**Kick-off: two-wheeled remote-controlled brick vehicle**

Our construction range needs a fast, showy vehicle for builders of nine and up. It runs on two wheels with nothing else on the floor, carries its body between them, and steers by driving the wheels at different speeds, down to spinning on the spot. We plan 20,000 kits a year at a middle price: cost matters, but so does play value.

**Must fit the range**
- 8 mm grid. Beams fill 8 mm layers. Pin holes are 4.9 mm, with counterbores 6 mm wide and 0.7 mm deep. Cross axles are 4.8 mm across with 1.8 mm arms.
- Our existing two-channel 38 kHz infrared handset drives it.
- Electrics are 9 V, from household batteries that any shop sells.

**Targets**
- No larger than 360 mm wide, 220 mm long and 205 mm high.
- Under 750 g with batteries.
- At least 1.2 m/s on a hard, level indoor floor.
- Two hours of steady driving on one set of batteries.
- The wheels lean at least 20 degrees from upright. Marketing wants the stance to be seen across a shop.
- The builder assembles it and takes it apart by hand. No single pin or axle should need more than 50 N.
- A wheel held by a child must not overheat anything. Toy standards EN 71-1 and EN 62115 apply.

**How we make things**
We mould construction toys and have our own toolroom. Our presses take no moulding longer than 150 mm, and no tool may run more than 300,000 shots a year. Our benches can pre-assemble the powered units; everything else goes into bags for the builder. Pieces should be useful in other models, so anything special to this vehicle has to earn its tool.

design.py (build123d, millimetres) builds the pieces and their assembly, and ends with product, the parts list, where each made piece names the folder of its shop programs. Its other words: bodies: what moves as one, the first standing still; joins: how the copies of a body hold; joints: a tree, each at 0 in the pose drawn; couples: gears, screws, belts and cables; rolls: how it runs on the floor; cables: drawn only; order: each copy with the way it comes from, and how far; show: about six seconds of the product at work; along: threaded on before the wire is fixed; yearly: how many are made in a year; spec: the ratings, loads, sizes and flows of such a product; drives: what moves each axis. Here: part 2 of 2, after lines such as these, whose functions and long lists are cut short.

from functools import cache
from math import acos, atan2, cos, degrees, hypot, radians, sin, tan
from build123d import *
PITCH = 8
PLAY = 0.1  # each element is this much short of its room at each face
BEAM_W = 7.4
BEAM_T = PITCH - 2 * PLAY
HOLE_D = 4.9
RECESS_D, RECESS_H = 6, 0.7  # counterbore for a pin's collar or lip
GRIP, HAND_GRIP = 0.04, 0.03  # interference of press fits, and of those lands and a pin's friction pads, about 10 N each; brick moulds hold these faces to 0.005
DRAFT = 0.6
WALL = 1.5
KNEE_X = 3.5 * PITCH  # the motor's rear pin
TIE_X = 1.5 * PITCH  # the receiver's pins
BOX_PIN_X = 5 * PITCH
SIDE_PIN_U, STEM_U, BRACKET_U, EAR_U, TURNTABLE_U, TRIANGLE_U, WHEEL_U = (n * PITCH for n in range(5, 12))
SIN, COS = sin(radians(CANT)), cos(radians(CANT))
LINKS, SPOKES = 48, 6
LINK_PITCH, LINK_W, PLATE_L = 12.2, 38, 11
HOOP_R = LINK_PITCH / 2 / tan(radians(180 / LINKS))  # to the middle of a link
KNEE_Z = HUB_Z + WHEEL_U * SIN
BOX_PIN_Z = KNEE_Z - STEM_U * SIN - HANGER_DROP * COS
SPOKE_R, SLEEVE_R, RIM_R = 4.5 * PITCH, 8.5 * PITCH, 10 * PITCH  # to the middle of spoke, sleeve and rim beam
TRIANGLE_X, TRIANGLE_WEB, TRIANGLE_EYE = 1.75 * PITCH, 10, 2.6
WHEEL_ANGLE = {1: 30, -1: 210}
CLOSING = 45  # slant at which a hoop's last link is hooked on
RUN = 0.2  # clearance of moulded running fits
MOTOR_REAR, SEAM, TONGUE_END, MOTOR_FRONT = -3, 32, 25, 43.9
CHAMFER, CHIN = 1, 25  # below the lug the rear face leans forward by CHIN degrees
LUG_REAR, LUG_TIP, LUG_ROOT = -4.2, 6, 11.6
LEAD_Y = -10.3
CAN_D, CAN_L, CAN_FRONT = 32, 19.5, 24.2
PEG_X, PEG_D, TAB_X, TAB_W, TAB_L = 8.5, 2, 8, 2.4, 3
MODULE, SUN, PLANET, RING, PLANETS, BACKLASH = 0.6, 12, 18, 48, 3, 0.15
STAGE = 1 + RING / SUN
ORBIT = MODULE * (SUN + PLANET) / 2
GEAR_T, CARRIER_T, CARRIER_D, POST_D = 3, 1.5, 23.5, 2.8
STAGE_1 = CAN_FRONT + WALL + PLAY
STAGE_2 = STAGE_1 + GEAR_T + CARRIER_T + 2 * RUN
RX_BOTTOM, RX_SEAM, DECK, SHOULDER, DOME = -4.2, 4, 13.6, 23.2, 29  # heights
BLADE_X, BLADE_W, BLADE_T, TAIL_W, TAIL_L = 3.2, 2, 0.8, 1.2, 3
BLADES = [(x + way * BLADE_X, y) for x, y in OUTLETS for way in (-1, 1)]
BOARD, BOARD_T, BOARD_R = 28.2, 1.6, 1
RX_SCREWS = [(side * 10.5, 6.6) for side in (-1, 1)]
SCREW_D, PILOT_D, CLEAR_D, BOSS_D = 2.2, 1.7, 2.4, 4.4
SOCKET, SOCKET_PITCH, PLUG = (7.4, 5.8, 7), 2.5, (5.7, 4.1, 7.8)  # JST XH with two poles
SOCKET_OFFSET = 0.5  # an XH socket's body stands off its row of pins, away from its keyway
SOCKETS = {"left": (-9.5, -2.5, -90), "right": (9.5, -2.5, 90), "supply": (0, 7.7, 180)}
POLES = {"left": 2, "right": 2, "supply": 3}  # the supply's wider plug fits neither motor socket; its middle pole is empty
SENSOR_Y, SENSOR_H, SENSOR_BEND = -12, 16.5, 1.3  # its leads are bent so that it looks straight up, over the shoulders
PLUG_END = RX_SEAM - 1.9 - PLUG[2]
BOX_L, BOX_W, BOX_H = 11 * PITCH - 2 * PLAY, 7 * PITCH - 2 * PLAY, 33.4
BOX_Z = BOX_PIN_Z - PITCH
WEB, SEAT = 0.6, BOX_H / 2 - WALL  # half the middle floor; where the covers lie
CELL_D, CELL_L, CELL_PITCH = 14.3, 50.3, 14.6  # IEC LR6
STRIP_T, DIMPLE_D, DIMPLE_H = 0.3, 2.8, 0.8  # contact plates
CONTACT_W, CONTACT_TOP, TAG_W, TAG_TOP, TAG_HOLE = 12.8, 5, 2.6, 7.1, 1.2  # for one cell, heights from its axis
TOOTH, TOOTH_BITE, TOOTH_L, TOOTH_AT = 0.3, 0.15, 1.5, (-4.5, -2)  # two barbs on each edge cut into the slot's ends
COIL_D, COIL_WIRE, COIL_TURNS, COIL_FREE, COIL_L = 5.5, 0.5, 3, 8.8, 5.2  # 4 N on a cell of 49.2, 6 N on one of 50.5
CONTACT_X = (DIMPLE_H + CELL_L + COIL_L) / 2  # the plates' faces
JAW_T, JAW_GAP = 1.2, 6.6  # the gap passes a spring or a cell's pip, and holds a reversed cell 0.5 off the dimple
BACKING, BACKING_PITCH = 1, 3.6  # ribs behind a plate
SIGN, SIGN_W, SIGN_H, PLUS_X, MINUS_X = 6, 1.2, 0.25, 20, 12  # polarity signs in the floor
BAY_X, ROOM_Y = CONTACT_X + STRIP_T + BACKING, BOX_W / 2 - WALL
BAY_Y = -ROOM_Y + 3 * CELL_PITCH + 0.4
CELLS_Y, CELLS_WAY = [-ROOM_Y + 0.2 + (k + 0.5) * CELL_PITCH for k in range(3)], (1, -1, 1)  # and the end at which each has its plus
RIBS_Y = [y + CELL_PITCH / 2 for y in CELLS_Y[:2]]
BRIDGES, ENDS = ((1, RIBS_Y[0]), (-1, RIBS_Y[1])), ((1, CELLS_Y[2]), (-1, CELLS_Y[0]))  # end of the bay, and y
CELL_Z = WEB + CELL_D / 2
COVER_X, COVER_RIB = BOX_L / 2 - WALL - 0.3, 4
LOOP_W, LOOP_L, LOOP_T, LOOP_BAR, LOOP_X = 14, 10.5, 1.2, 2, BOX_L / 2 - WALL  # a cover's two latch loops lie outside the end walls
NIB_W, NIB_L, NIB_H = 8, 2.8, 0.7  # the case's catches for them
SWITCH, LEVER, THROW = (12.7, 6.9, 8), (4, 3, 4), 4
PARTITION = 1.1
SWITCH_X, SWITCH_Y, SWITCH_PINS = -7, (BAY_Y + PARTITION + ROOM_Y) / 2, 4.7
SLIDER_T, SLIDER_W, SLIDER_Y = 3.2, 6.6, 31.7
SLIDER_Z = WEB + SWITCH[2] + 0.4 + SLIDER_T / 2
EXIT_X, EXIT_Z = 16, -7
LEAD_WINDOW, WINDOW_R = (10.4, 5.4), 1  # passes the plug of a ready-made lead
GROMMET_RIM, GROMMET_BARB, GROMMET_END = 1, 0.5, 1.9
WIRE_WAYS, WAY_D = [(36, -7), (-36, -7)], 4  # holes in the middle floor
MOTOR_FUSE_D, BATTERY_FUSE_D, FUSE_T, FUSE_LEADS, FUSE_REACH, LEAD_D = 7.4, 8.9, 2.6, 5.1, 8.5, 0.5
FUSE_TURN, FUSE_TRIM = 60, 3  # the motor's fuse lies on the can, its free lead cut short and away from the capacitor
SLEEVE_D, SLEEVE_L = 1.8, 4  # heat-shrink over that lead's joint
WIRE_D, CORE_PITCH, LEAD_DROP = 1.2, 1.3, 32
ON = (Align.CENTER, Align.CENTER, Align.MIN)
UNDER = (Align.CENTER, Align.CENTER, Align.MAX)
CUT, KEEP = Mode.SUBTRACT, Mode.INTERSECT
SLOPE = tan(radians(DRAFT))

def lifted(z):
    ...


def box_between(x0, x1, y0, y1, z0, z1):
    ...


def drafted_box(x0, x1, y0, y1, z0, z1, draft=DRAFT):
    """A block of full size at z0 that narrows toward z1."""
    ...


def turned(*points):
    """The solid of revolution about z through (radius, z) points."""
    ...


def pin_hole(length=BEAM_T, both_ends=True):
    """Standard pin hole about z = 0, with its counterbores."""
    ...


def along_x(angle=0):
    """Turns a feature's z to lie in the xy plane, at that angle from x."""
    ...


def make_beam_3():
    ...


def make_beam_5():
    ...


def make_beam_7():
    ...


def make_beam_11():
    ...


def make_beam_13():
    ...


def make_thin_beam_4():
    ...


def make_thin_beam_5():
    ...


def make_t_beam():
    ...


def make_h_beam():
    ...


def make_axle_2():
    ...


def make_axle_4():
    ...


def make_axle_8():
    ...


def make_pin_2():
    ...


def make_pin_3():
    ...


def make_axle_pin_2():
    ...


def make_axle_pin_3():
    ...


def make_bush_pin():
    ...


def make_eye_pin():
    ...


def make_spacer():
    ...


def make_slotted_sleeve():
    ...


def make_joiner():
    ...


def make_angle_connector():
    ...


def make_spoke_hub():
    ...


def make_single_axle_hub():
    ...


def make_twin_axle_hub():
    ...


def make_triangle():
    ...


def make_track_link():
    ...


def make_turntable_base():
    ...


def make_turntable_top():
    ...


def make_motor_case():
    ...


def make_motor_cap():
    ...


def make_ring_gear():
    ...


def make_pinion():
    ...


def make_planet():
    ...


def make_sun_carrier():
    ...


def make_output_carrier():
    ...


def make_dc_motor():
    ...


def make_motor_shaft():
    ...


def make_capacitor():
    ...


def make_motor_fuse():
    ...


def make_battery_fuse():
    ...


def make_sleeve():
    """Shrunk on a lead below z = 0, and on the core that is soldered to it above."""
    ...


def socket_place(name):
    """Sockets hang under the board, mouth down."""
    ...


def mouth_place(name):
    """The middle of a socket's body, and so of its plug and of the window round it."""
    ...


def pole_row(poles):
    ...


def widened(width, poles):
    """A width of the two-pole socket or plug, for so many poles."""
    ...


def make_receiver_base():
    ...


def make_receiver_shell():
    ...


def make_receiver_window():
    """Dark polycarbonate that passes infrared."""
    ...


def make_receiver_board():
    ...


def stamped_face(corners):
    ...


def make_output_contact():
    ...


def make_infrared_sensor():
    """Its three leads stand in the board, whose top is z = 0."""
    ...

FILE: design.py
def board_socket(poles):
    with BuildPart() as part:
        with Locations((0, SOCKET_OFFSET)):
            Box(widened(SOCKET[0], poles), *SOCKET[1:], align=ON)
        with Locations((0, SOCKET_OFFSET, 1.9)):
            Box(widened(PLUG[0], poles), PLUG[1], SOCKET[2], align=ON, mode=CUT)
            with Locations((0, -SOCKET[1] / 2)):  # keyway
                Box(1.2, 2, SOCKET[2], align=ON, mode=CUT)
        with GridLocations(SOCKET_PITCH, 0, poles, 1):
            Box(0.64, 0.64, 3.2, align=UNDER)
    return part.part


def cable_plug(poles):
    with BuildPart() as part:
        Box(widened(PLUG[0], poles) + GRIP, PLUG[1] + GRIP, PLUG[2], align=ON)
        with Locations((0, -PLUG[1] / 2)):  # key
            Box(1, 1.2, PLUG[2], align=ON)
        with Locations((0, 0, PLUG[2])):
            Box(widened(SOCKET[0], poles), PLUG[1] + GRIP, 0.8, align=UNDER)
            with GridLocations(SOCKET_PITCH, 0, poles, 1):
                Box(1.6, 2, 2, align=UNDER, mode=CUT)
    return part.part


def make_socket():
    return board_socket(POLES["left"])


def make_plug():
    return cable_plug(POLES["left"])


def make_supply_socket():
    return board_socket(POLES["supply"])


def make_supply_plug():
    return cable_plug(POLES["supply"])


def make_receiver_screw():
    r, length = SCREW_D / 2, 16
    with BuildPart() as part:
        add(turned((0, -length), (0.2, -length), (r, 1.76 - length), (r, 0), (2.1, 0), (2.1, 1.06), (1.4, 1.83), (0, 1.83)))
        with Locations((0, 0, 1.83)):
            with PolarLocations(0, 2, 0, 180):
                Box(2, 0.5, 1, align=UNDER, mode=CUT)
    return part.part


def make_grommet():
    """Moulded on the two cores, which run along z. Its nose snaps out through a wall about z = 0, and its rim takes a pull on the lead."""
    (width, height), face = LEAD_WINDOW, WALL / 2 + PLAY
    with BuildPart() as part:
        with BuildSketch():
            RectangleRounded(width - RUN, height - RUN, WINDOW_R)
        extrude(amount=face, both=True)
        with BuildSketch(lifted(-face)):
            RectangleRounded(width + 2 * GROMMET_RIM, height + 2 * GROMMET_RIM, WINDOW_R + GROMMET_RIM)
        extrude(amount=face - GROMMET_END)
        with BuildSketch(lifted(face)):
            RectangleRounded(width + 2 * GROMMET_BARB, height + 2 * GROMMET_BARB, WINDOW_R + GROMMET_BARB)
        extrude(amount=GROMMET_END - face, taper=35)
        with GridLocations(CORE_PITCH, 0, 2, 1):
            Cylinder(WIRE_D / 2, 2 * GROMMET_END, mode=CUT)
    return part.part


# ---------------------------------------------------------------- battery box

def battery_case_openings(y):
    """What passes through the long wall on that side: four pin holes, and at the rear the slider's notch and the grommet's hole."""
    holes = [Pos(x, y * (BOX_W / 2 - BEAM_T / 2), z) * along_x(y * 90) * pin_hole(both_ends=False) for x in (-BOX_PIN_X, BOX_PIN_X) for z in (-PITCH, PITCH)]
    half = (SLIDER_W + THROW + 0.6) / 2
    slot = box_between(SWITCH_X - half, SWITCH_X + half, ROOM_Y - 0.3, BOX_W / 2, SLIDER_Z - SLIDER_T / 2 - RUN, BOX_H / 2)
    with BuildPart() as lead:
        with BuildSketch(Plane.XZ.offset(-BOX_W / 2)):
            with Locations((EXIT_X, EXIT_Z)):
                RectangleRounded(*LEAD_WINDOW, WINDOW_R)
        extrude(amount=WALL + 0.3)
    return holes + [slot, lead.part] * (y > 0)


def contact_slots(end):
    """At that end of a bay: ribs behind the plates, jaws before them, and the slots' ends, into which their barbs cut."""
    top, half = CELL_Z + CONTACT_TOP, CONTACT_W / 2 + TOOTH - TOOTH_BITE
    back, front, bridged = CONTACT_X + STRIP_T, CONTACT_X - PLAY, dict(BRIDGES)[end]
    jaws, stops = (zip([-ROOM_Y - 0.5] + [y + clear for y in CELLS_Y], [y - clear for y in CELLS_Y] + [BAY_Y + 0.5]) for clear in (JAW_GAP / 2, half))
    with BuildPart() as slots:
        add([drafted_box(end * (front - JAW_T), end * front, *span, WEB, top) for span in jaws])
        add([drafted_box(end * (front - 0.5), end * (BAY_X + 0.5), y0, y1, WEB, top) for y0, y1 in stops if not y0 < bridged < y1])
        add([drafted_box(end * back, end * (BAY_X + 0.5), y - 0.55, y + 0.55, WEB, top - 1) for cell in CELLS_Y for y in (cell - BACKING_PITCH / 2, cell + BACKING_PITCH / 2)])
        with BuildSketch(Plane.XZ):  # lead-in for the cells
            inner = front - JAW_T
            Polygon(*[(end * (inner - 0.1), top - 2), (end * (inner + 0.6), top), (end * (inner - 0.1), top)][::end], align=None)
        extrude(amount=BOX_W, both=True, mode=CUT)
    return slots.part


def make_battery_case():
    top, end, bay = BOX_H / 2, BOX_L / 2 - WALL, BAY_X + SLOPE * (BOX_H / 2 - CELL_Z)
    rib = BOX_W / 2 - BEAM_T + RECESS_H  # the pins' lips catch behind it
    ways, recess, catch = (-1, 1), LOOP_W / 2 + 0.4, SEAT - LOOP_L + RUN
    with BuildPart() as half:  # the upper half; the lower one is the same, turned over
        add(drafted_box(-BOX_L / 2, BOX_L / 2, -BOX_W / 2, BOX_W / 2, 0, top))
        add([drafted_box(-bay - 0.1, bay + 0.1, *span, top, WEB) for span in ((-ROOM_Y, BAY_Y), (BAY_Y + PARTITION, ROOM_Y))], mode=CUT)
        add([drafted_box(x * (BAY_X + WALL), x * end, -ROOM_Y, ROOM_Y, top, WEB) for x in ways], mode=CUT)
        add([drafted_box(x * (BOX_PIN_X - 4.5), x * (end + 0.5), y * (rib - 0.02), y * (rib + 1.6), WEB, SEAT) for x in ways for y in ways])
        add([contact_slots(x) for x in ways])
        add([box_between(5 - CELL_L / 2, CELL_L / 2 - 5, y - 0.6, y + 0.6, WEB, WEB + 2.5) for y in RIBS_Y])  # ribs part the cells
        with BuildSketch(lifted(WEB)):
            for y, way in zip(CELLS_Y, CELLS_WAY):
                with Locations((way * PLUS_X, y), (-way * MINUS_X, y)):
                    Rectangle(SIGN_W, SIGN)
                with Locations((way * PLUS_X, y)):
                    Rectangle(SIGN, SIGN_W)
        extrude(amount=-SIGN_H, mode=CUT)
        for angle in (0, 180):  # each end wall steps in behind a cover's loop, and carries its catch
            add(drafted_box(LOOP_X - PLAY - WALL - RUN, end + 0.5, -recess - WALL, recess + WALL, WEB, SEAT), rotation=(0, 0, angle))
            add(drafted_box(LOOP_X - PLAY, BOX_L, -recess, recess, 0, top, -DRAFT), rotation=(0, 0, angle), mode=CUT)
            with BuildSketch(Plane.XZ.rotated((0, 0, angle))):
                Polygon((LOOP_X - 0.4, catch), (LOOP_X + NIB_H, catch), (LOOP_X + NIB_H, catch + 0.6), (LOOP_X - 0.4, catch + NIB_L + 0.6), align=None)
            extrude(amount=NIB_W / 2, both=True)
        with Locations((0, 0, SEAT)):  # the cover's seat
            Box(2 * end + 0.1, 2 * ROOM_Y + 0.1, WALL, align=ON, mode=CUT)
        with Locations(*[(x * (BAY_X + WALL / 2), y, SEAT) for x, y in ENDS]):  # notches for the end contacts' wires
            Box(WALL + 0.8, 2, 2.9, align=UNDER, mode=CUT)
    with BuildPart() as nest:  # grips the switch's foot
        add(box_between(SWITCH_X - SWITCH[0] / 2 - 1.2, SWITCH_X + SWITCH[0] / 2 + 1.2, BAY_Y + 0.5, ROOM_Y + 0.5, WEB, WEB + 2.9))
        with Locations((SWITCH_X, SWITCH_Y, WEB)):
            Box(SWITCH[0] - GRIP, SWITCH[1] - GRIP, SWITCH[2], align=ON, mode=CUT)
    with BuildPart() as part:
        add([half.part, half.part.rotate(Axis.Y, 180), nest.part])
        add(battery_case_openings(1) + battery_case_openings(-1), mode=CUT)
        with BuildSketch():  # holes in the middle floor for the switch's pins and for wires
            with Locations((SWITCH_X, SWITCH_Y)):
                Rectangle(2 * SWITCH_PINS + 2, 2)
            with Locations(*WIRE_WAYS):
                Circle(WAY_D / 2)
        extrude(amount=WEB, both=True, mode=CUT)
        add(drafted_box(-BAY_X - 2.5, -BAY_X + 1, SWITCH_Y - 2, SWITCH_Y + 2, -SEAT, 7 - SEAT), mode=CUT)  # wires enter the lower switch room here
    return part.part


def make_battery_cover():
    """The cells' weight bows it, which presses its loops further onto their catches; a fingernail lifts them off."""
    tip, outer = -LOOP_L - LOOP_BAR, LOOP_X + LOOP_T
    with BuildPart() as latch:
        with BuildSketch(Plane.XZ):
            Polygon((LOOP_X - 0.12, 0), (LOOP_X, tip + 0.6), (LOOP_X + 0.4, tip), (outer - 0.14, tip), (outer, 0), align=None)
        extrude(amount=LOOP_W, both=True)
        add(drafted_box(0, BOX_L, -LOOP_W / 2, LOOP_W / 2, 0, tip), mode=KEEP)
        add(box_between(0, BOX_L, -NIB_W / 2 - RUN, NIB_W / 2 + RUN, -LOOP_L, -WALL), mode=CUT)
    with BuildPart() as part:
        with BuildSketch():
            Rectangle(2 * COVER_X, 2 * (ROOM_Y - PLAY))
            Rectangle(2 * outer, LOOP_W)
        extrude(amount=WALL)
        with PolarLocations(0, 2):
            add(latch.part)
        add([drafted_box(-CELL_L / 2 - 1, CELL_L / 2 + 1, y - 0.55, y + 0.55, 0, -COVER_RIB) for y in RIBS_Y])  # ribs between the cells
    return part.part


def make_slider():
    """The eye is the origin. Its tail sits on the switch's lever; its shield runs along the wall, under the cover, and shuts the notch."""
    lever, wall, reach = SWITCH_Y - SLIDER_Y, ROOM_Y - 0.3 - SLIDER_Y, SLIDER_W / 2 + THROW + 0.5
    with BuildPart() as part:
        with BuildSketch():
            Circle(BEAM_W / 2)
            Rectangle(SLIDER_W, LEVER[1] / 2 + 1.3 - lever, align=(Align.CENTER, Align.MAX))
            Circle(HOLE_D / 2, mode=CUT)
            with Locations((0, lever)):
                Rectangle(LEVER[0] - GRIP, LEVER[1] - GRIP, mode=CUT)
        extrude(amount=SLIDER_T / 2, both=True)
        add([drafted_box(-reach, reach, wall - 1.3, wall, 0, z) for z in (-SLIDER_T / 2, SEAT - RUN - SLIDER_Z)])
    return part.part


def dimples(cells):
    return [(k - (cells - 1) / 2) * CELL_PITCH for k in range(cells)]


def contact_outline(cells):
    """Corners (x, y, radius) of a contact plate for one cell or two, whose axes lie on y = 0; that for one has a solder tag."""
    edge, foot = dimples(cells)[-1] + CONTACT_W / 2, WEB - CELL_Z
    barbs = [corner for y in TOOTH_AT for corner in ((edge, y - TOOTH_L, 0), (edge + TOOTH, y, 0), (edge, y + 0.1, 0))]
    tag = [(TAG_W / 2, CONTACT_TOP, 0.3), (TAG_W / 2, TAG_TOP, 0.8)] * (cells == 1)
    half = [(edge, foot, 0.8), *barbs, (edge, CONTACT_TOP, 0.8), *tag]
    return half + [(-x, y, r) for x, y, r in reversed(half)]


def cell_contact(cells):
    """The plate lies on z = 0. A dimple meets a cell's plus, or centres the spring for its minus."""
    with BuildPart() as part:
        extrude(stamped_face(contact_outline(cells)), amount=STRIP_T)
        for z, mode in ((STRIP_T, Mode.ADD), (0, CUT)):
            with Locations(*[(x, 0, z) for x in dimples(cells)]):
                Cone(DIMPLE_D / 2 + DIMPLE_H, DIMPLE_D / 2, DIMPLE_H, align=ON, mode=mode)
        if cells == 1:
            with Locations((0, TAG_TOP - TAG_W / 2)):
                Cylinder(TAG_HOLE / 2, STRIP_T, align=ON, mode=CUT)
    return part.part


def make_bridge_contact():
    return cell_contact(2)


def make_end_contact():
    return cell_contact(1)


def make_cell_spring():
    with BuildPart() as part:
        Cylinder(COIL_D / 2, COIL_L, align=ON)
        Cylinder(COIL_D / 2 - COIL_WIRE, COIL_L, align=ON, mode=CUT)
    return part.part


def make_cell():
    r = CELL_D / 2
    return turned((0, 0), (r - 0.4, 0), (r, 0.5), (r, 48.6), (r - 0.4, 49.1), (2.55, 49.1), (2.55, CELL_L), (0, CELL_L))


def make_switch_body():
    with BuildPart() as part:
        Box(*SWITCH, align=ON)
        with Locations((0, 0, SWITCH[2])):
            Box(LEVER[0] + THROW, LEVER[1] + 0.2, 1, align=UNDER, mode=CUT)
        with GridLocations(SWITCH_PINS, 0, 3, 1):
            Box(1.2, 0.4, 3.2, align=UNDER)
    return part.part


def make_switch_lever():
    with BuildPart() as part:
        with Locations((-THROW / 2, 0, SWITCH[2] - 0.95)):
            Box(LEVER[0], LEVER[1], LEVER[2] + 0.95, align=ON)
    return part.part


# ---------------------------------------------------------------- where each copy goes, what holds it, and in which order

PLACES, JOINS, ORDER, JOINTS, COUPLES, DRIVES, CABLES, TREADS = {}, [], [], [], [], [], [], []
BODIES = {"frame": []}
SIDES = {1: "right", -1: "left"}
X, Y, Z = Vector(1, 0, 0), Vector(0, 1, 0), Vector(0, 0, 1)
DRIVE = {side: Plane((side * KNEE_X, 0, KNEE_Z), x_dir=(0, side, 0), z_dir=(side * COS, 0, -SIN)).location for side in SIDES}
WHEEL = {side: DRIVE[side] * Rot(0, 0, WHEEL_ANGLE[side]) for side in SIDES}
RECEIVER, BATTERY_BOX = Pos(0, 0, KNEE_Z), Pos(0, 0, BOX_Z)
LAYERS = (BATTERY_BOX, BATTERY_BOX * Rot(0, 180, 0))
SWITCH_AT = BATTERY_BOX * Pos(SWITCH_X, SWITCH_Y, WEB)
BATTERY_FUSE_AT = SWITCH_AT * Pos(-SWITCH_PINS, -0.2 - LEAD_D / 2, -2 * WEB - PLAY) * Rot(90, 0, 0)
TAB_END = CAN_FRONT - CAN_L - TAB_L
FUSE_Z = CAN_FRONT - CAN_L - FUSE_T / 2
MOTOR_FUSE_AT = Pos(-TAB_X + 0.2, TAB_W / 2 + 0.1, FUSE_Z) * Rot(0, 0, 180 - FUSE_TURN) * Rot(0, 180, 0) * Pos(0, 0.1)
SLEEVE_AT = MOTOR_FUSE_AT * Pos(-FUSE_LEADS, -FUSE_TRIM) * Rot(-90, 0, 0)
CHIN_Z = MOTOR_REAR + tan(radians(CHIN)) * (-LEAD_Y - LUG_ROOT / 2 - 0.3) + WALL / 2 / cos(radians(CHIN))
MOTOR_GROMMET_AT = Plane((0, LEAD_Y, CHIN_Z), x_dir=X, z_dir=(0, -sin(radians(CHIN)), -cos(radians(CHIN)))).location
BOX_GROMMET_AT = BATTERY_BOX * Plane((EXIT_X, (BOX_W - WALL) / 2 - 0.1, EXIT_Z), x_dir=X, z_dir=Y).location


def point(frame, x=0, y=0, z=0):
    return (frame * Pos(x, y, z)).position


def heading(frame, x=0, y=0, z=1):
    return (point(frame, x, y, z) - frame.position).normalized()


def fit(piece, place, *held, body="frame"):
    """Adds a copy, and its joins (copy, kind) to what is there."""
    PLACES.setdefault(piece, []).append(place)
    name = f"{piece}-{len(PLACES[piece])}"
    BODIES.setdefault(body, []).append(name)
    JOINS.extend([name, other, kind] for other, kind in held)
    return name


def snap(*copies):
    return [(copy, "snap") for copy in copies]


def press(*copies):
    return [(copy, "press") for copy in copies]


def solder(*copies):
    return [(copy, "solder") for copy in copies]


def put(steps, copies, way=None, travel=20):
    """Adds a step of assembly, and hands the copies back."""
    step = {"put": [copies] if isinstance(copies, str) else list(copies)}
    steps.append(step if way is None else {**step, "from": list(way), "travel": travel})
    return copies


def group(name):
    ORDER.append({"group": name, "steps": []})
    return ORDER[-1]["steps"]


def sloped(side, layer, u, w=0, turn=0):
    """An element in the frame's layer (modules from the middle), with x along the drive axis and its holes along y."""
    return DRIVE[side] * Plane((side * layer * PITCH, w, u), x_dir=(0, 0, 1), z_dir=(-1, 0, 0)).location * Rot(0, 0, turn)


def level(x, layer, z):
    return Plane((x, layer * PITCH, z), x_dir=X, z_dir=-Y).location


def pointing(place, way):
    """A pin at that place, with its long end toward +y or -y."""
    return Plane(place.position, x_dir=heading(place, 1, 0, 0), z_dir=way * Y).location


def hinge(name, on, frame, z, x=0):
    JOINTS.append({"name": name, "type": "hinge", "on": on, "moves": name, "at": list(point(frame, x, 0, z)), "axis": list(heading(frame))})


def build_gearmotor(side):
    drive, turning, hand = DRIVE[side], WHEEL[side], SIDES[side]
    steps = group(f"{hand} gearmotor")
    out, wheel, rotor, middle = heading(drive), f"{hand} wheel", f"{hand} rotor", f"{hand} carrier"
    can, shaft = put(steps, [fit("DC motor", drive * Pos(0, 0, CAN_FRONT)), fit("Motor shaft", turning * Pos(0, 0, CAN_FRONT), body=rotor)])
    ptc = put(steps, fit("Motor fuse", drive * MOTOR_FUSE_AT, *solder(can), (can, "glue")), -out, 10)  # a bed of silicone carries it and passes it the can's heat
    put(steps, fit("Sleeve", drive * SLEEVE_AT, *press(ptc)), heading(drive * SLEEVE_AT), 5)
    put(steps, fit("Capacitor", drive * Pos(0, 0, TAB_END + 0.35), *solder(can)), -out, 10)
    ring = put(steps, fit("Ring gear", drive), out)
    sun = put(steps, fit("Pinion", turning * Pos(0, 0, STAGE_1), *press(shaft), body=rotor), out)
    hinge(wheel, "frame", drive, WHEEL_U)
    hinge(middle, "frame", drive, STAGE_2)
    hinge(rotor, "frame", drive, CAN_FRONT)
    for stage, z, driver, body, piece in ((1, STAGE_1, rotor, middle, "Sun carrier"), (2, STAGE_2, middle, wheel, "Output carrier")):
        planets = []
        for k in range(PLANETS):
            name, arm = f"{hand} planet {stage}{'abc'[k]}", turning * Rot(0, 0, 360 / PLANETS * k)
            planets.append(fit("Planet", arm * Pos(ORBIT, 0, z), body=name))
            hinge(name, body, arm, z + GEAR_T / 2, ORBIT)
            COUPLES.append({"follows": name, "drive": body, "ratio": -RING / PLANET, "between": [planets[-1], ring], "planet": True})
        COUPLES.append({"follows": driver, "drive": body, "ratio": STAGE, "between": [sun, planets[0]], "planet": True})
        put(steps, planets, out)
        sun = put(steps, fit(piece, turning * Pos(0, 0, z + GEAR_T + RUN), body=body), out)
    grommet = put(steps, fit("Grommet", drive * MOTOR_GROMMET_AT), -out, 10)  # the lead is soldered in the open; its plug and grommet are drawn through the window as the case goes on
    case = put(steps, fit("Motor case", drive, *snap(grommet)), -out, 45)
    cap = put(steps, fit("Motor cap", drive, *snap(case)), out, 35)
    DRIVES.append({"joint": wheel, "by": [can, shaft], "rated": 0.14, "peak": 0.4, "speed": 1320, "brake": False})  # at 9 V and 1.8 A; alkaline cells sag, and give 0.3
    return {"case": case, "cap": cap, "output": sun}


def build_bracket(side, cap):
    """The grey bracket on a motor's face, with the turntable's base; gives that, and the pins that stand out front and rear."""
    out, bars = heading(DRIVE[side]), (-PITCH, PITCH)
    eyes = put(ORDER, [fit("Eye pin", sloped(side, 0, STEM_U, w, 180), *snap(cap)) for w in bars], out)
    first = put(ORDER, [fit("Pin 3", pointing(sloped(side, 0.5, STEM_U, w), -1), *press(eye)) for w, eye in zip(bars, eyes)], Y, 25)
    cheek = {1: put(ORDER, fit("H beam", sloped(side, 1, BRACKET_U), *snap(*first)), Y)}
    second = put(ORDER, [fit("Pin 3", pointing(sloped(side, 0.5, BRACKET_U, w), -1), *snap(cheek[1])) for w in bars], -Y)
    put(ORDER, [fit("Grey spacer", sloped(side, 0, BRACKET_U, w), *press(p)) for w, p in zip(bars, second)], -Y, 25)
    cheek[-1] = put(ORDER, fit("H beam", sloped(side, -1, BRACKET_U), *snap(*first, *second)), -Y)
    base = put(ORDER, fit("Turntable base", DRIVE[side] * Pos(0, 0, TURNTABLE_U)), out)
    pins = {}
    for y in (1, -1):
        put(ORDER, fit("Bush pin", pointing(sloped(side, 1.5 * y, EAR_U, -y * PITCH), -y), *press(cheek[y]), *snap(base)), y * Y, 25)
        front, outer = put(ORDER, [fit("Pin 3", pointing(sloped(side, layer * y, u, 0, 90), y), *snap(seat))
                                   for layer, u, seat in ((2.5, SIDE_PIN_U, cap), (1.5, BRACKET_U, cheek[y]))], y * Y)
        put(ORDER, fit("Grey spacer", sloped(side, 2 * y, BRACKET_U), *press(outer)), y * Y, 25)
        tee = put(ORDER, fit("T beam", sloped(side, 3 * y, STEM_U), *press(front), *snap(outer)), y * Y, 25)
        stem = put(ORDER, [fit("Pin 2", sloped(side, 3.5 * y, STEM_U, -n * PITCH), *snap(tee)) for n in (1, 2)], y * Y)
        pins[y] = {"front": front, "stem": stem}
    return base, pins


def build_receiver():
    steps = group("receiver")
    board = put(steps, fit("Receiver board", RECEIVER * Pos(0, 0, RX_SEAM)))
    put(steps, [fit("Output contact", RECEIVER * Plane((x - BLADE_T / 2, y, RX_SEAM + BOARD_T), x_dir=Y, z_dir=X).location, *solder(board)) for x, y in BLADES], Z, 10)
    put(steps, fit("Infrared sensor", RECEIVER * Pos(0, SENSOR_Y, RX_SEAM + BOARD_T), *solder(board)), Z, 10)
    sockets = put(steps, [fit("Supply socket" if name == "supply" else "Socket", RECEIVER * socket_place(name), *solder(board)) for name in SOCKETS], -Z, 10)
    shell = put(steps, fit("Receiver shell", RECEIVER), Z)
    put(steps, fit("Receiver window", RECEIVER * Pos(0, -PITCH), *snap(shell)), Z)
    base = put(steps, fit("Receiver base", RECEIVER), -Z)
    put(steps, [fit("Receiver screw", RECEIVER * Pos(x, y, RX_BOTTOM) * Rot(180, 0, 0)) for x, y in RX_SCREWS], -Z)
    return base, sockets


def on_plate(layer, end, y, behind=0.0):
    """On a contact plate's face at that end of the bay, with z toward the cells."""
    return layer * Plane((end * (CONTACT_X + behind), y, CELL_Z), x_dir=(0, -end, 0), z_dir=(-end, 0, 0)).location


def build_battery_box():
    steps = group("battery box")
    case = put(steps, fit("Battery case", BATTERY_BOX))
    switch, lever = put(steps, [fit("Switch body", SWITCH_AT, *press(case)), fit("Switch lever", SWITCH_AT, body="switch")], Z)
    put(steps, fit("Slider", BATTERY_BOX * Pos(SWITCH_X - THROW / 2, SLIDER_Y, SLIDER_Z), *press(lever), body="switch"), Z)
    steps.append({"put": [fit("Grommet", BOX_GROMMET_AT, *snap(case))], "path": [list(-3.3 * Y), list(-20 * Z)]})
    put(steps, fit("Battery fuse", BATTERY_FUSE_AT, *solder(switch)), -Z)
    JOINTS.append({"name": "switch", "type": "slide", "on": "frame", "moves": "switch", "at": list(point(SWITCH_AT, z=SWITCH[2])), "axis": list(X), "range": [0, THROW]})
    for layer in LAYERS:
        up = heading(layer)
        for piece, cells, places in (("Bridge contact", 2, BRIDGES), ("End contact", 1, ENDS)):
            for end, y in places:
                plate = fit(piece, on_plate(layer, end, y, STRIP_T), *press(case))
                coils = [fit("Cell spring", on_plate(layer, end, cell), *solder(plate)) for cell, way in zip(CELLS_Y, CELLS_WAY) if way != end and abs(cell - y) < cells * CELL_PITCH / 2]
                if coils:
                    ORDER.insert(0, {"group": f"sprung {plate}", "steps": [{"put": [plate]}, {"put": coils, "from": list(heading(layer, -end, 0, 0)), "travel": 5}]})
                put(steps, f"@sprung {plate}" if coils else plate, up)
        for y, way in zip(CELLS_Y, CELLS_WAY):
            put(steps, fit("Cell", layer * Plane((way * (COIL_L - CONTACT_X), y, CELL_Z), z_dir=way * X).location), up)
        put(steps, fit("Battery cover", layer * Pos(0, 0, SEAT), *snap(case)), up)
    return case


def build_chain(y, name):
    """The row of connectors that joins the two drives and sets their cant."""
    steps, links = group(name), {}
    middle = put(steps, fit("Black joiner", level(0, 3 * y, KNEE_Z) * along_x()))
    for side in SIDES:
        out = heading(DRIVE[side])
        hub = put(steps, fit("Twin axle hub", level(side * TIE_X, 3 * y, KNEE_Z), *press(middle)), side * X)
        knee = put(steps, fit("Angle connector", sloped(side, 3 * y, 0), *press(hub)), side * X)
        short = put(steps, fit("Axle 2", sloped(side, 3 * y, 1.5 * PITCH) * along_x(), *press(knee)), out)
        joiner = put(steps, fit("Black joiner", sloped(side, 3 * y, 2.5 * PITCH) * along_x(), *press(short)), out)
        links[side] = {"hub": hub, "knee": knee, "end": put(steps, fit("Single axle hub", sloped(side, 3 * y, 4 * PITCH, 0, 180), *press(joiner)), out)}
    return links


def build_wheel(side, base, output):
    frame, body = WHEEL[side], f"{SIDES[side]} wheel"
    steps, out, across = group(body), heading(frame), heading(frame, 1, 0, 0)

    def hub_line(x, y):
        return frame * Pos(x, y, TRIANGLE_U) * along_x()

    def radial(angle, r, u=WHEEL_U, turn=0):
        return frame * Rot(0, 0, angle) * Pos(r, 0, u) * along_x() * Rot(0, 0, turn)

    def add_to(way, piece, place, *held, travel=20):
        return put(steps, fit(piece, place, *held, body=body), way, travel)

    top = add_to(None, "Turntable top", frame * Pos(0, 0, TURNTABLE_U), *snap(base))
    inner = {y: add_to(across, "Axle 4", hub_line(0, y), *press(top), travel=35) for y in (-PITCH, PITCH)}
    for way in (1, -1):
        put(steps, [fit("Black spacer", hub_line(way * PITCH, y), body=body) for y in inner], way * across)
    first = add_to(across, "Triangle", hub_line(TRIANGLE_X, 0), *press(*inner.values()))
    outer = {y: add_to(-across, "Axle 4", hub_line(0, y), *press(first)) for y in (-2 * PITCH, 2 * PITCH)}
    put(steps, [fit("Slotted sleeve", hub_line(PITCH / 2, y), body=body) for y in outer], -across, 35)
    put(steps, [fit("Black spacer", hub_line(-PITCH, y), body=body) for y in outer], -across)
    second = add_to(-across, "Triangle", hub_line(-TRIANGLE_X, 0), *press(*inner.values(), *outer.values()))
    hubs = [add_to(out, "Spoke hub", frame * Pos(0, 0, WHEEL_U + k * PITCH) * Rot(0, 0, 180 * k)) for k in (0, 1)]
    drive_axle = fit("Axle 8", frame * Pos(0, 0, WHEEL_U + 1.5 * PITCH - 4 * PITCH), *press(*hubs, output), body=body)
    rim_pins = {}
    for k in range(SPOKES):
        angle, shift = 360 / SPOKES * k, k % 2 * PITCH  # every second spoke lies one module further out
        way, u = heading(radial(angle, 0)), WHEEL_U + shift
        spoke = add_to(way, "Axle 8", radial(angle, SPOKE_R, u), *press(hubs[k % 2], *[second] * (angle == 180)))
        sleeve = add_to(way, "Grey joiner", radial(angle, SLEEVE_R, u), *press(spoke))
        plug = add_to(way, "Axle pin 3" if shift else "Axle pin 2", radial(angle, SLEEVE_R + PITCH, u, 90), *press(sleeve))
        block = add_to(way, "Grey beam 5", radial(angle, RIM_R, turn=90), *(press if shift else snap)(plug))
        pins = put(steps, [fit("Pin 2", radial(angle, RIM_R + PITCH / 2, WHEEL_U + v, 90), *snap(block), body=body) for v in (-PITCH, PITCH) if v != shift], way)
        rim_pins[angle] = pins + [plug] * bool(shift)
        add_to(way, "Thin beam 5", radial(angle, RIM_R + 0.75 * PITCH, turn=90), *press(*rim_pins[angle]))  # the pins' lips spring through it on their way to the link
    links = []  # hinged to each other; in the closed hoop every hinge is bent back onto its heels, so they count as one body
    for k in range(LINKS):
        angle = 360 / LINKS * k
        place = radial(angle, HOOP_R)
        links.append(add_to(heading(place), "Track link", place, *snap(*rim_pins.get(angle, []), *links[-1:], *links[:k == LINKS - 1]), travel=12))
    swing = place * Pos(LINK_PITCH / 2, 0) * Rot(0, CLOSING, 0)  # the last link is hooked on at a slant, and swung down
    steps[-1] = {"put": links[-1:], "turn": {"at": list(swing.position), "axis": list(heading(place, 0, 1, 0)), "angle": CLOSING},
                 "path": [list(heading(swing) * -3.8), list(heading(swing, -1, 0, 0) * 25)]}
    TREADS.append([body, *links])
    put(ORDER, f"@{body}", out, 50)
    put(ORDER, drive_axle, out, 70)  # last: it fills the room into which the turntable's barbs spring


def build():
    """The frame goes together layer by layer along y, from the receiver outward."""
    motors = {side: build_gearmotor(side) for side in SIDES}
    receiver, sockets = build_receiver()
    box = build_battery_box()
    chains = {1: build_chain(1, "rear chain"), -1: build_chain(-1, "front chain")}
    put(ORDER, "@receiver")
    knees, ties = {}, {}
    for y in (1, -1):
        packer = fit("Thin beam 4", level(0, 2.25 * y, KNEE_Z))
        for side in SIDES:
            knees[y, side] = fit("Pin 3", pointing(sloped(side, 2.5 * y, 0, 0, 90), y), *press(chains[y][side]["knee"]), *snap(motors[side]["case"]))
            ties[y, side] = fit("Pin 3", pointing(level(side * TIE_X, 2.5 * y, KNEE_Z) * Rot(0, 0, 90), y), *press(chains[y][side]["hub"], packer), *snap(receiver))
        knee_pins, tie_pins = ([pins[y, side] for side in SIDES] for pins in (knees, ties))
        for step in (packer, tie_pins, "@rear chain") if y > 0 else (packer, tie_pins + knee_pins, "@front chain"):
            put(ORDER, step, y * Y, 30)
        for step in (knee_pins, "@right gearmotor", "@left gearmotor") * (y > 0):
            put(ORDER, step, -Y, 30)
    brackets = {side: build_bracket(side, motors[side]["cap"]) for side in SIDES}
    box_pins = {y: [fit("Pin 3", pointing(level(side * BOX_PIN_X, 3.5 * y, BOX_PIN_Z) * Rot(0, 0, 90), y), *snap(box)) for side in SIDES] for y in (1, -1)}
    for y in (1, -1):
        for side, box_pin in zip(SIDES, box_pins[y]):
            pins = brackets[side][1][y]
            end = put(ORDER, fit("Pin 2", sloped(side, 3.5 * y, 4 * PITCH), *snap(chains[y][side]["end"])), y * Y)
            put(ORDER, [fit("Beam 3", level(side * (KNEE_X - PITCH), 4 * y, KNEE_Z), *snap(knees[y, side], ties[y, side])),
                        fit("Black beam 5", sloped(side, 4 * y, 3 * PITCH), *snap(pins["front"], end)),
                        fit("Beam 11", sloped(side, 4 * y, STEM_U, -6 * PITCH, 90), *snap(*pins["stem"]), *press(box_pin))], y * Y)
        if y > 0:
            for step in (box_pins[1], "@battery box", box_pins[-1]):
                put(ORDER, step, -Y, 30)
    put(ORDER, fit("Beam 11", level(0, 5, BOX_PIN_Z), *snap(*box_pins[1])), Y)
    steps = group("front beam")
    front = put(steps, fit("Beam 13", level(0, -5, BOX_PIN_Z), *snap(*box_pins[-1])))
    pins = put(steps, [fit("Pin 2", level(side * 3 * PITCH, -4.5, BOX_PIN_Z), *snap(front)) for side in SIDES], Y)
    put(steps, fit("Beam 7", level(0, -4, BOX_PIN_Z), *snap(*pins)), Y)
    put(ORDER, "@front beam", -Y)
    put(ORDER, [fit("Supply plug" if name == "supply" else "Plug", RECEIVER * mouth_place(name) * Pos(0, 0, 1.9), *press(socket)) for name, socket in zip(SOCKETS, sockets)], -Z, 12)
    for side in SIDES:
        build_wheel(side, brackets[side][0], motors[side]["output"])


build()

# Supply rail: six AA cells, 9 V, 0.5 A in steady running, 1.1 A at rated torque and 2.1 A stalled, through the slide switch to the three-pole socket J1 and a reverse guard.
# The battery fuse (holds 1.35 A, trips at 2.7 A) clears shorts.
# Logic rail: 5 V, 10 mA, from the regulator on the receiver board, for the controller, the infrared sensor and the lamp.
# Right motor: bridge A of the DRV8833PWPR (1.5 A steady, 2 A peak), socket J3, right lead. Left motor: bridge B, socket J2, left lead. The two top sockets lie in parallel with them.
# Sense resistors limit each bridge to the motor's 1.8 A, also in a reversal. On cells a held motor draws 1.2 A, or 1.05 A with both held; its fuse holds 0.4 A and trips at 0.8 A, sooner as the can warms it.
# The hanging frame bears only 0.07 N m, so the controller ramps each output: 3 s from rest to full, and the same to rest and through a reversal.
# There is no brake


def wire(*legs):
    """A core through legs of (frame, (point, direction), ...)."""
    through = [["frame", list(point(frame, *at)), list(heading(frame, *way))] for frame, *points in legs for at, way in points]
    CABLES.append({"d": WIRE_D, "finish": "black rubber", "through": through})


def pole(name, way):
    """A plug's outer pole, in the receiver's coordinates."""
    return tuple(point(mouth_place(name), way * pole_row(POLES[name])[-1], 0, RX_SEAM - PLUG_END - 1.5))


def through_grommet(frame, core):
    return (frame, *[((core * CORE_PITCH / 2, 0, z), (0, 0, 1)) for z in (-GROMMET_END, GROMMET_END)])

def lay_motor_lead(side):
    """From the motor's tab and from its fuse; outside, 80 mm hang in a loop under the receiver."""
    starts = {1: [(DRIVE[side], ((TAB_X, -TAB_W / 2, FUSE_Z), (-1, -0.4, 0)), ((2.6, -4.9, FUSE_Z + 0.4), (-0.7, -0.7, 0)))],
              -1: [(DRIVE[side] * SLEEVE_AT, ((0, 0, 0), (0, 0, 1)), ((0, 0, SLEEVE_L / 2), (0, 0, 1))),
                   (DRIVE[side], ((-11.2, 2, FUSE_Z + 0.3), (0, -1, 0)), ((-8.5, -3, FUSE_Z + 0.4), (1, -0.45, 0)), ((-2.6, -4.9, FUSE_Z + 0.4), (0.7, -0.7, 0)))]}
    for core, start in starts.items():
        x, y, z = pole(SIDES[side], core)
        down, lowest = side * core * CORE_PITCH / 2, PLUG_END - LEAD_DROP - core * CORE_PITCH / 2
        wire(*start, through_grommet(DRIVE[side] * MOTOR_GROMMET_AT, core),
             (RECEIVER, ((side * 14, down, PLUG_END - 10), (0, 0, -1)), ((side * 14, down, PLUG_END - LEAD_DROP + 6), (0, 0, -1)), ((side * 8.5, (down + y) / 2, lowest), (-side, 0, 0)),
              ((side * 3, y, PLUG_END - LEAD_DROP + 6), (0, 0, 1)), ((x, y, PLUG_END - 2), (0, 0, 1)), ((x, y, z), (0, 0, 1))))


def lay_battery_wires():
    lug, (way_x, way_y), fuse_y = CELL_Z + TAG_TOP - TAG_W / 2, WIRE_WAYS[0], SWITCH_Y - 0.2 - LEAD_D / 2

    def tag(end, y, z, way):
        """From an end contact's tag through the wall's notch, or the other way."""
        return [((end * x, y, z), (end * way, 0, 0)) for x in (CONTACT_X + STRIP_T, BAY_X + WALL)][::way]

    def lead(core):
        """Out of the box, and up behind the frame to the receiver; core 1 reaches the socket's plus pole, which lies toward +x."""
        x, end = EXIT_X + core * CORE_PITCH / 2, pole("supply", -core)
        return ((BATTERY_BOX, ((x - 5.5, ROOM_Y - 5.8 - 0.7 * core, EXIT_Z), (1, 0, 0))), through_grommet(BOX_GROMMET_AT, core),
                (BATTERY_BOX, ((x, 4 * PITCH + 2.3, EXIT_Z + 5.5), (0, 0, 1)), ((x, 4 * PITCH, BOX_H), (0, -0.1, 1))),
                (RECEIVER, ((*end[:2], PLUG_END - 4), (0, 0, 1)), (end, (0, 0, 1))))

    wire((BATTERY_BOX, *tag(1, CELLS_Y[2], lug, 1), ((36, 5, 10.5), (0.1, -1, -0.7)), ((way_x, way_y, 0), (0, -0.4, -1)),
          ((36, -13.5, -10), (-0.1, -0.8, -0.8)), *tag(1, CELLS_Y[0], -lug, -1)))  # joins the two layers of cells
    wire((BATTERY_BOX, *tag(-1, CELLS_Y[2], -lug, 1), ((-35, SWITCH_Y - 7, -12), (0, 1, 0.3)), ((-BAY_X, SWITCH_Y - 1, -10.3), (1, 0, 0.1)),
          ((-22, fuse_y, -6.5), (0.6, 0, 0.8)), ((SWITCH_X - SWITCH_PINS - FUSE_LEADS, fuse_y, -2.5), (1, 0, 0.4))))  # plus, to the fuse
    wire((BATTERY_BOX, ((SWITCH_X, SWITCH_Y, -2.2), (0.7, 0, -1)), ((0, SWITCH_Y - 2, -6), (1, -0.2, -0.2))), *lead(1))  # plus, from the switch
    wire((BATTERY_BOX, *tag(-1, CELLS_Y[0], lug, 1), ((-36, -13.5, 10), (-0.1, 0.8, -0.8)), ((-way_x, way_y, 0), (-0.1, 0.3, -1)), ((-38, 1, -9), (0, 1, -0.4)),
          ((-36.8, SWITCH_Y - 7, -13.8), (0.3, 1, 0)), ((-BAY_X - 1, SWITCH_Y + 1, -13), (1, 0.1, 0)), ((-14, SWITCH_Y + 2.3, -13), (1, 0, 0)), ((0, SWITCH_Y + 0.5, -10), (1, -0.15, 0.3))), *lead(-1))  # minus


for hand in SIDES:
    lay_motor_lead(hand)
lay_battery_wires()


BLACK, GREY, DARK, ORANGE, WHITE = "#1b1b1d plastic", "#c4c6ca plastic", "#55585c plastic", "#e0661c plastic", "#ecebe4 plastic"
POM = "acetal (POM)"
MOTOR_NAME = "small brushed DC motor 500, 9 V, 5500 rpm, 1.8 A stalled, shaft with flat"
SWITCH_NAME = "slide switch SPDT 3 A, 12.7 x 6.9, 4 mm travel, lever 4"


def made(folder, material, finish, **more):
    return {"folder": folder, "material": material, "finish": finish, **more}


def bought(name, material, finish, grams):
    return {"bought": name, "material": material, "finish": finish, "grams": grams}


PIECES = {
    "Track link": made("track_link", POM, BLACK),
    "Axle 8": made("axle_8", POM, BLACK),
    "Axle 4": made("axle_4", POM, BLACK),
    "Axle 2": made("axle_2", POM, BLACK),
    "Pin 2": made("pin_2", POM, BLACK),
    "Pin 3": made("pin_3", POM, BLACK),
    "Axle pin 2": made("axle_pin_2", POM, BLACK),
    "Axle pin 3": made("axle_pin_3", POM, BLACK),
    "Bush pin": made("bush_pin", POM, GREY),
    "Eye pin": made("eye_pin", POM, GREY),
    "Grey joiner": made("joiner", "ABS", GREY),
    "Black joiner": made("joiner", "ABS", BLACK),
    "Grey spacer": made("spacer", "ABS", GREY),
    "Black spacer": made("spacer", "ABS", BLACK),
    "Slotted sleeve": made("slotted_sleeve", "ABS", BLACK),
    "Beam 3": made("beam_3", "ABS", BLACK),
    "Grey beam 5": made("beam_5", "ABS", GREY),
    "Black beam 5": made("beam_5", "ABS", BLACK),
    "Beam 7": made("beam_7", "ABS", BLACK),
    "Beam 11": made("beam_11", "ABS", BLACK),
    "Beam 13": made("beam_13", "ABS", BLACK),
    "Thin beam 4": made("thin_beam_4", "ABS", BLACK),
    "Thin beam 5": made("thin_beam_5", "ABS", GREY),
    "T beam": made("t_beam", "ABS", GREY),
    "H beam": made("h_beam", "ABS", GREY),
    "Triangle": made("triangle", "ABS", BLACK),
    "Spoke hub": made("spoke_hub", "ABS", BLACK),
    "Angle connector": made("angle_connector", "ABS", BLACK),
    "Twin axle hub": made("twin_axle_hub", POM, BLACK),
    "Single axle hub": made("single_axle_hub", POM, GREY),
    "Turntable base": made("turntable_base", "PA6", GREY),
    "Turntable top": made("turntable_top", POM, BLACK),
    "Motor case": made("motor_case", "ABS", GREY),
    "Motor cap": made("motor_cap", "ABS", "#7c7f84 plastic"),
    "Ring gear": made("ring_gear", "PA6", WHITE),
    "Pinion": made("pinion", "PA6", WHITE),
    "Planet": made("planet", POM, WHITE),
    "Sun carrier": made("sun_carrier", "PA6", WHITE),
    "Output carrier": made("output_carrier", "PA6", ORANGE),
    "Receiver base": made("receiver_base", "ABS", DARK),
    "Receiver shell": made("receiver_shell", "ABS", GREY),
    "Receiver window": made("receiver_window", "PC", "#3c3c40 plastic"),
    "Receiver board": made("receiver_board", "FR4", "green plastic"),
    "Output contact": made("output_contact", "brass C260", "nickel"),
    "Battery case": made("battery_case", "ABS", GREY),
    "Battery cover": made("battery_cover", "ABS", "#3a3c3f plastic"),
    "Slider": made("slider", POM, ORANGE),
    "Bridge contact": made("bridge_contact", "steel DC01", "nickel"),
    "End contact": made("end_contact", "steel DC01", "nickel"),
    "Cell spring": made("cell_spring", "spring steel", "nickel"),
    "DC motor": bought(MOTOR_NAME, "steel", "zinc steel", 48),
    "Motor shaft": bought(MOTOR_NAME, "steel", "steel", 0.5),
    "Capacitor": bought("axial ceramic capacitor 100 nF 50 V", "ceramic", "yellow plastic", 0.1),
    "Motor fuse": bought("resettable fuse PTC 0.4 A hold, 0.8 A trip, 60 V, radial", "epoxy", "yellow plastic", 0.3),
    "Battery fuse": bought("resettable fuse PTC 1.35 A hold, 2.7 A trip, 30 V, radial", "epoxy", "yellow plastic", 0.3),
    "Sleeve": bought("heat-shrink sleeve 2.4, 4 long", "rubber", "black rubber", 0.01),
    "Infrared sensor": bought("infrared receiver TSOP38238, 38 kHz, leads formed", "epoxy", BLACK, 0.3),
    "Socket": bought("board socket JST B2B-XH-A, 2 poles, 3 A", "PA6", WHITE, 0.3),
    "Plug": bought("cable plug JST XHP-2 with crimp contacts, 3 A", "PA6", WHITE, 0.2),
    "Supply socket": bought("board socket JST B3B-XH-A, 3 poles, 3 A", "PA6", WHITE, 0.4),
    "Supply plug": bought("cable plug JST XHP-3 with two crimp contacts, 3 A", "PA6", WHITE, 0.3),
    "Switch body": bought(SWITCH_NAME, "zinc steel", "zinc steel", 1.5),
    "Switch lever": bought(SWITCH_NAME, "pom", BLACK, 0.3),
    "Cell": {"bought": "CELL AA", "grams": 23},
    "Grommet": bought("strain-relief grommet moulded on twin lead 2 x 1.2, window 10.4 x 5.4, wall 1.5", "rubber", "black rubber", 0.3),
    "Receiver screw": {"bought": "TAPPING 2.2x16"},
}

if __name__ == "__main__":
    track_link = make_track_link()
    axle_8 = make_axle_8()
    axle_4 = make_axle_4()
    axle_2 = make_axle_2()
    pin_2 = make_pin_2()
    pin_3 = make_pin_3()
    axle_pin_2 = make_axle_pin_2()
    axle_pin_3 = make_axle_pin_3()
    bush_pin = make_bush_pin()
    eye_pin = make_eye_pin()
    joiner = make_joiner()
    spacer = make_spacer()
    slotted_sleeve = make_slotted_sleeve()
    beam_3 = make_beam_3()
    beam_5 = make_beam_5()
    beam_7 = make_beam_7()
    beam_11 = make_beam_11()
    beam_13 = make_beam_13()
    thin_beam_4 = make_thin_beam_4()
    thin_beam_5 = make_thin_beam_5()
    t_beam = make_t_beam()
    h_beam = make_h_beam()
    triangle = make_triangle()
    spoke_hub = make_spoke_hub()
    angle_connector = make_angle_connector()
    twin_axle_hub = make_twin_axle_hub()
    single_axle_hub = make_single_axle_hub()
    turntable_base = make_turntable_base()
    turntable_top = make_turntable_top()
    motor_case = make_motor_case()
    motor_cap = make_motor_cap()
    ring_gear = make_ring_gear()
    pinion = make_pinion()
    planet = make_planet()
    sun_carrier = make_sun_carrier()
    output_carrier = make_output_carrier()
    receiver_base = make_receiver_base()
    receiver_shell = make_receiver_shell()
    receiver_window = make_receiver_window()
    receiver_board = make_receiver_board()
    output_contact = make_output_contact()
    battery_case = make_battery_case()
    battery_cover = make_battery_cover()
    slider = make_slider()
    bridge_contact = make_bridge_contact()
    end_contact = make_end_contact()
    cell_spring = make_cell_spring()
    dc_motor = make_dc_motor()
    motor_shaft = make_motor_shaft()
    capacitor = make_capacitor()
    motor_fuse = make_motor_fuse()
    battery_fuse = make_battery_fuse()
    shrink_sleeve = make_sleeve()
    infrared_sensor = make_infrared_sensor()
    motor_socket = make_socket()
    motor_plug = make_plug()
    supply_socket = make_supply_socket()
    supply_plug = make_supply_plug()
    switch_body = make_switch_body()
    switch_lever = make_switch_lever()
    aa_cell = make_cell()
    grommet = make_grommet()
    receiver_screw = make_receiver_screw()
    assembly = Compound(children=[
        *[place * track_link for place in PLACES["Track link"]],  # Track link
        *[place * axle_8 for place in PLACES["Axle 8"]],  # Axle 8
        *[place * axle_4 for place in PLACES["Axle 4"]],  # Axle 4
        *[place * axle_2 for place in PLACES["Axle 2"]],  # Axle 2
        *[place * pin_2 for place in PLACES["Pin 2"]],  # Pin 2
        *[place * pin_3 for place in PLACES["Pin 3"]],  # Pin 3
        *[place * axle_pin_2 for place in PLACES["Axle pin 2"]],  # Axle pin 2
        *[place * axle_pin_3 for place in PLACES["Axle pin 3"]],  # Axle pin 3
        *[place * bush_pin for place in PLACES["Bush pin"]],  # Bush pin
        *[place * eye_pin for place in PLACES["Eye pin"]],  # Eye pin
        *[place * joiner for place in PLACES["Grey joiner"]],  # Grey joiner
        *[place * joiner for place in PLACES["Black joiner"]],  # Black joiner
        *[place * spacer for place in PLACES["Grey spacer"]],  # Grey spacer
        *[place * spacer for place in PLACES["Black spacer"]],  # Black spacer
        *[place * slotted_sleeve for place in PLACES["Slotted sleeve"]],  # Slotted sleeve
        *[place * beam_3 for place in PLACES["Beam 3"]],  # Beam 3
        *[place * beam_5 for place in PLACES["Grey beam 5"]],  # Grey beam 5
        *[place * beam_5 for place in PLACES["Black beam 5"]],  # Black beam 5
        *[place * beam_7 for place in PLACES["Beam 7"]],  # Beam 7
        *[place * beam_11 for place in PLACES["Beam 11"]],  # Beam 11
        *[place * beam_13 for place in PLACES["Beam 13"]],  # Beam 13
        *[place * thin_beam_4 for place in PLACES["Thin beam 4"]],  # Thin beam 4
        *[place * thin_beam_5 for place in PLACES["Thin beam 5"]],  # Thin beam 5
        *[place * t_beam for place in PLACES["T beam"]],  # T beam
        *[place * h_beam for place in PLACES["H beam"]],  # H beam
        *[place * triangle for place in PLACES["Triangle"]],  # Triangle
        *[place * spoke_hub for place in PLACES["Spoke hub"]],  # Spoke hub
        *[place * angle_connector for place in PLACES["Angle connector"]],  # Angle connector
        *[place * twin_axle_hub for place in PLACES["Twin axle hub"]],  # Twin axle hub
        *[place * single_axle_hub for place in PLACES["Single axle hub"]],  # Single axle hub
        *[place * turntable_base for place in PLACES["Turntable base"]],  # Turntable base
        *[place * turntable_top for place in PLACES["Turntable top"]],  # Turntable top
        *[place * motor_case for place in PLACES["Motor case"]],  # Motor case
        *[place * motor_cap for place in PLACES["Motor cap"]],  # Motor cap
        *[place * ring_gear for place in PLACES["Ring gear"]],  # Ring gear
        *[place * pinion for place in PLACES["Pinion"]],  # Pinion
        *[place * planet for place in PLACES["Planet"]],  # Planet
        *[place * sun_carrier for place in PLACES["Sun carrier"]],  # Sun carrier
        *[place * output_carrier for place in PLACES["Output carrier"]],  # Output carrier
        *[place * receiver_base for place in PLACES["Receiver base"]],  # Receiver base
        *[place * receiver_shell for place in PLACES["Receiver shell"]],  # Receiver shell
        *[place * receiver_window for place in PLACES["Receiver window"]],  # Receiver window
        *[place * receiver_board for place in PLACES["Receiver board"]],  # Receiver board
        *[place * output_contact for place in PLACES["Output contact"]],  # Output contact
        *[place * battery_case for place in PLACES["Battery case"]],  # Battery case
        *[place * battery_cover for place in PLACES["Battery cover"]],  # Battery cover
        *[place * slider for place in PLACES["Slider"]],  # Slider
        *[place * bridge_contact for place in PLACES["Bridge contact"]],  # Bridge contact
        *[place * end_contact for place in PLACES["End contact"]],  # End contact
        *[place * cell_spring for place in PLACES["Cell spring"]],  # Cell spring
        *[place * dc_motor for place in PLACES["DC motor"]],  # DC motor
        *[place * motor_shaft for place in PLACES["Motor shaft"]],  # Motor shaft
        *[place * capacitor for place in PLACES["Capacitor"]],  # Capacitor
        *[place * motor_fuse for place in PLACES["Motor fuse"]],  # Motor fuse
        *[place * battery_fuse for place in PLACES["Battery fuse"]],  # Battery fuse
        *[place * shrink_sleeve for place in PLACES["Sleeve"]],  # Sleeve
        *[place * infrared_sensor for place in PLACES["Infrared sensor"]],  # Infrared sensor
        *[place * motor_socket for place in PLACES["Socket"]],  # Socket
        *[place * motor_plug for place in PLACES["Plug"]],  # Plug
        *[place * supply_socket for place in PLACES["Supply socket"]],  # Supply socket
        *[place * supply_plug for place in PLACES["Supply plug"]],  # Supply plug
        *[place * switch_body for place in PLACES["Switch body"]],  # Switch body
        *[place * switch_lever for place in PLACES["Switch lever"]],  # Switch lever
        *[place * aa_cell for place in PLACES["Cell"]],  # Cell
        *[place * grommet for place in PLACES["Grommet"]],  # Grommet
        *[place * receiver_screw for place in PLACES["Receiver screw"]],  # Receiver screw
    ])

product = {
    "name": "Two-wheeled RC brick vehicle",
    "yearly": 20000,
    "pieces": PIECES,
    "bodies": BODIES,
    "joins": JOINS,
    "joints": JOINTS,
    "couples": COUPLES,
    "drives": DRIVES,
    "rolls": {"along": [0, 1, 0], "wheels": TREADS},
    "cables": CABLES,
    "order": ORDER,
    "show": [{"move": {"roll": 450}, "seconds": 2.6},
             {"move": {"roll": -50}, "seconds": 3},
             {"move": {"switch": THROW}, "seconds": 0.4}],
    "spec": {"size": [325, 192, 182], "grams": 650, "volts": 9},
}
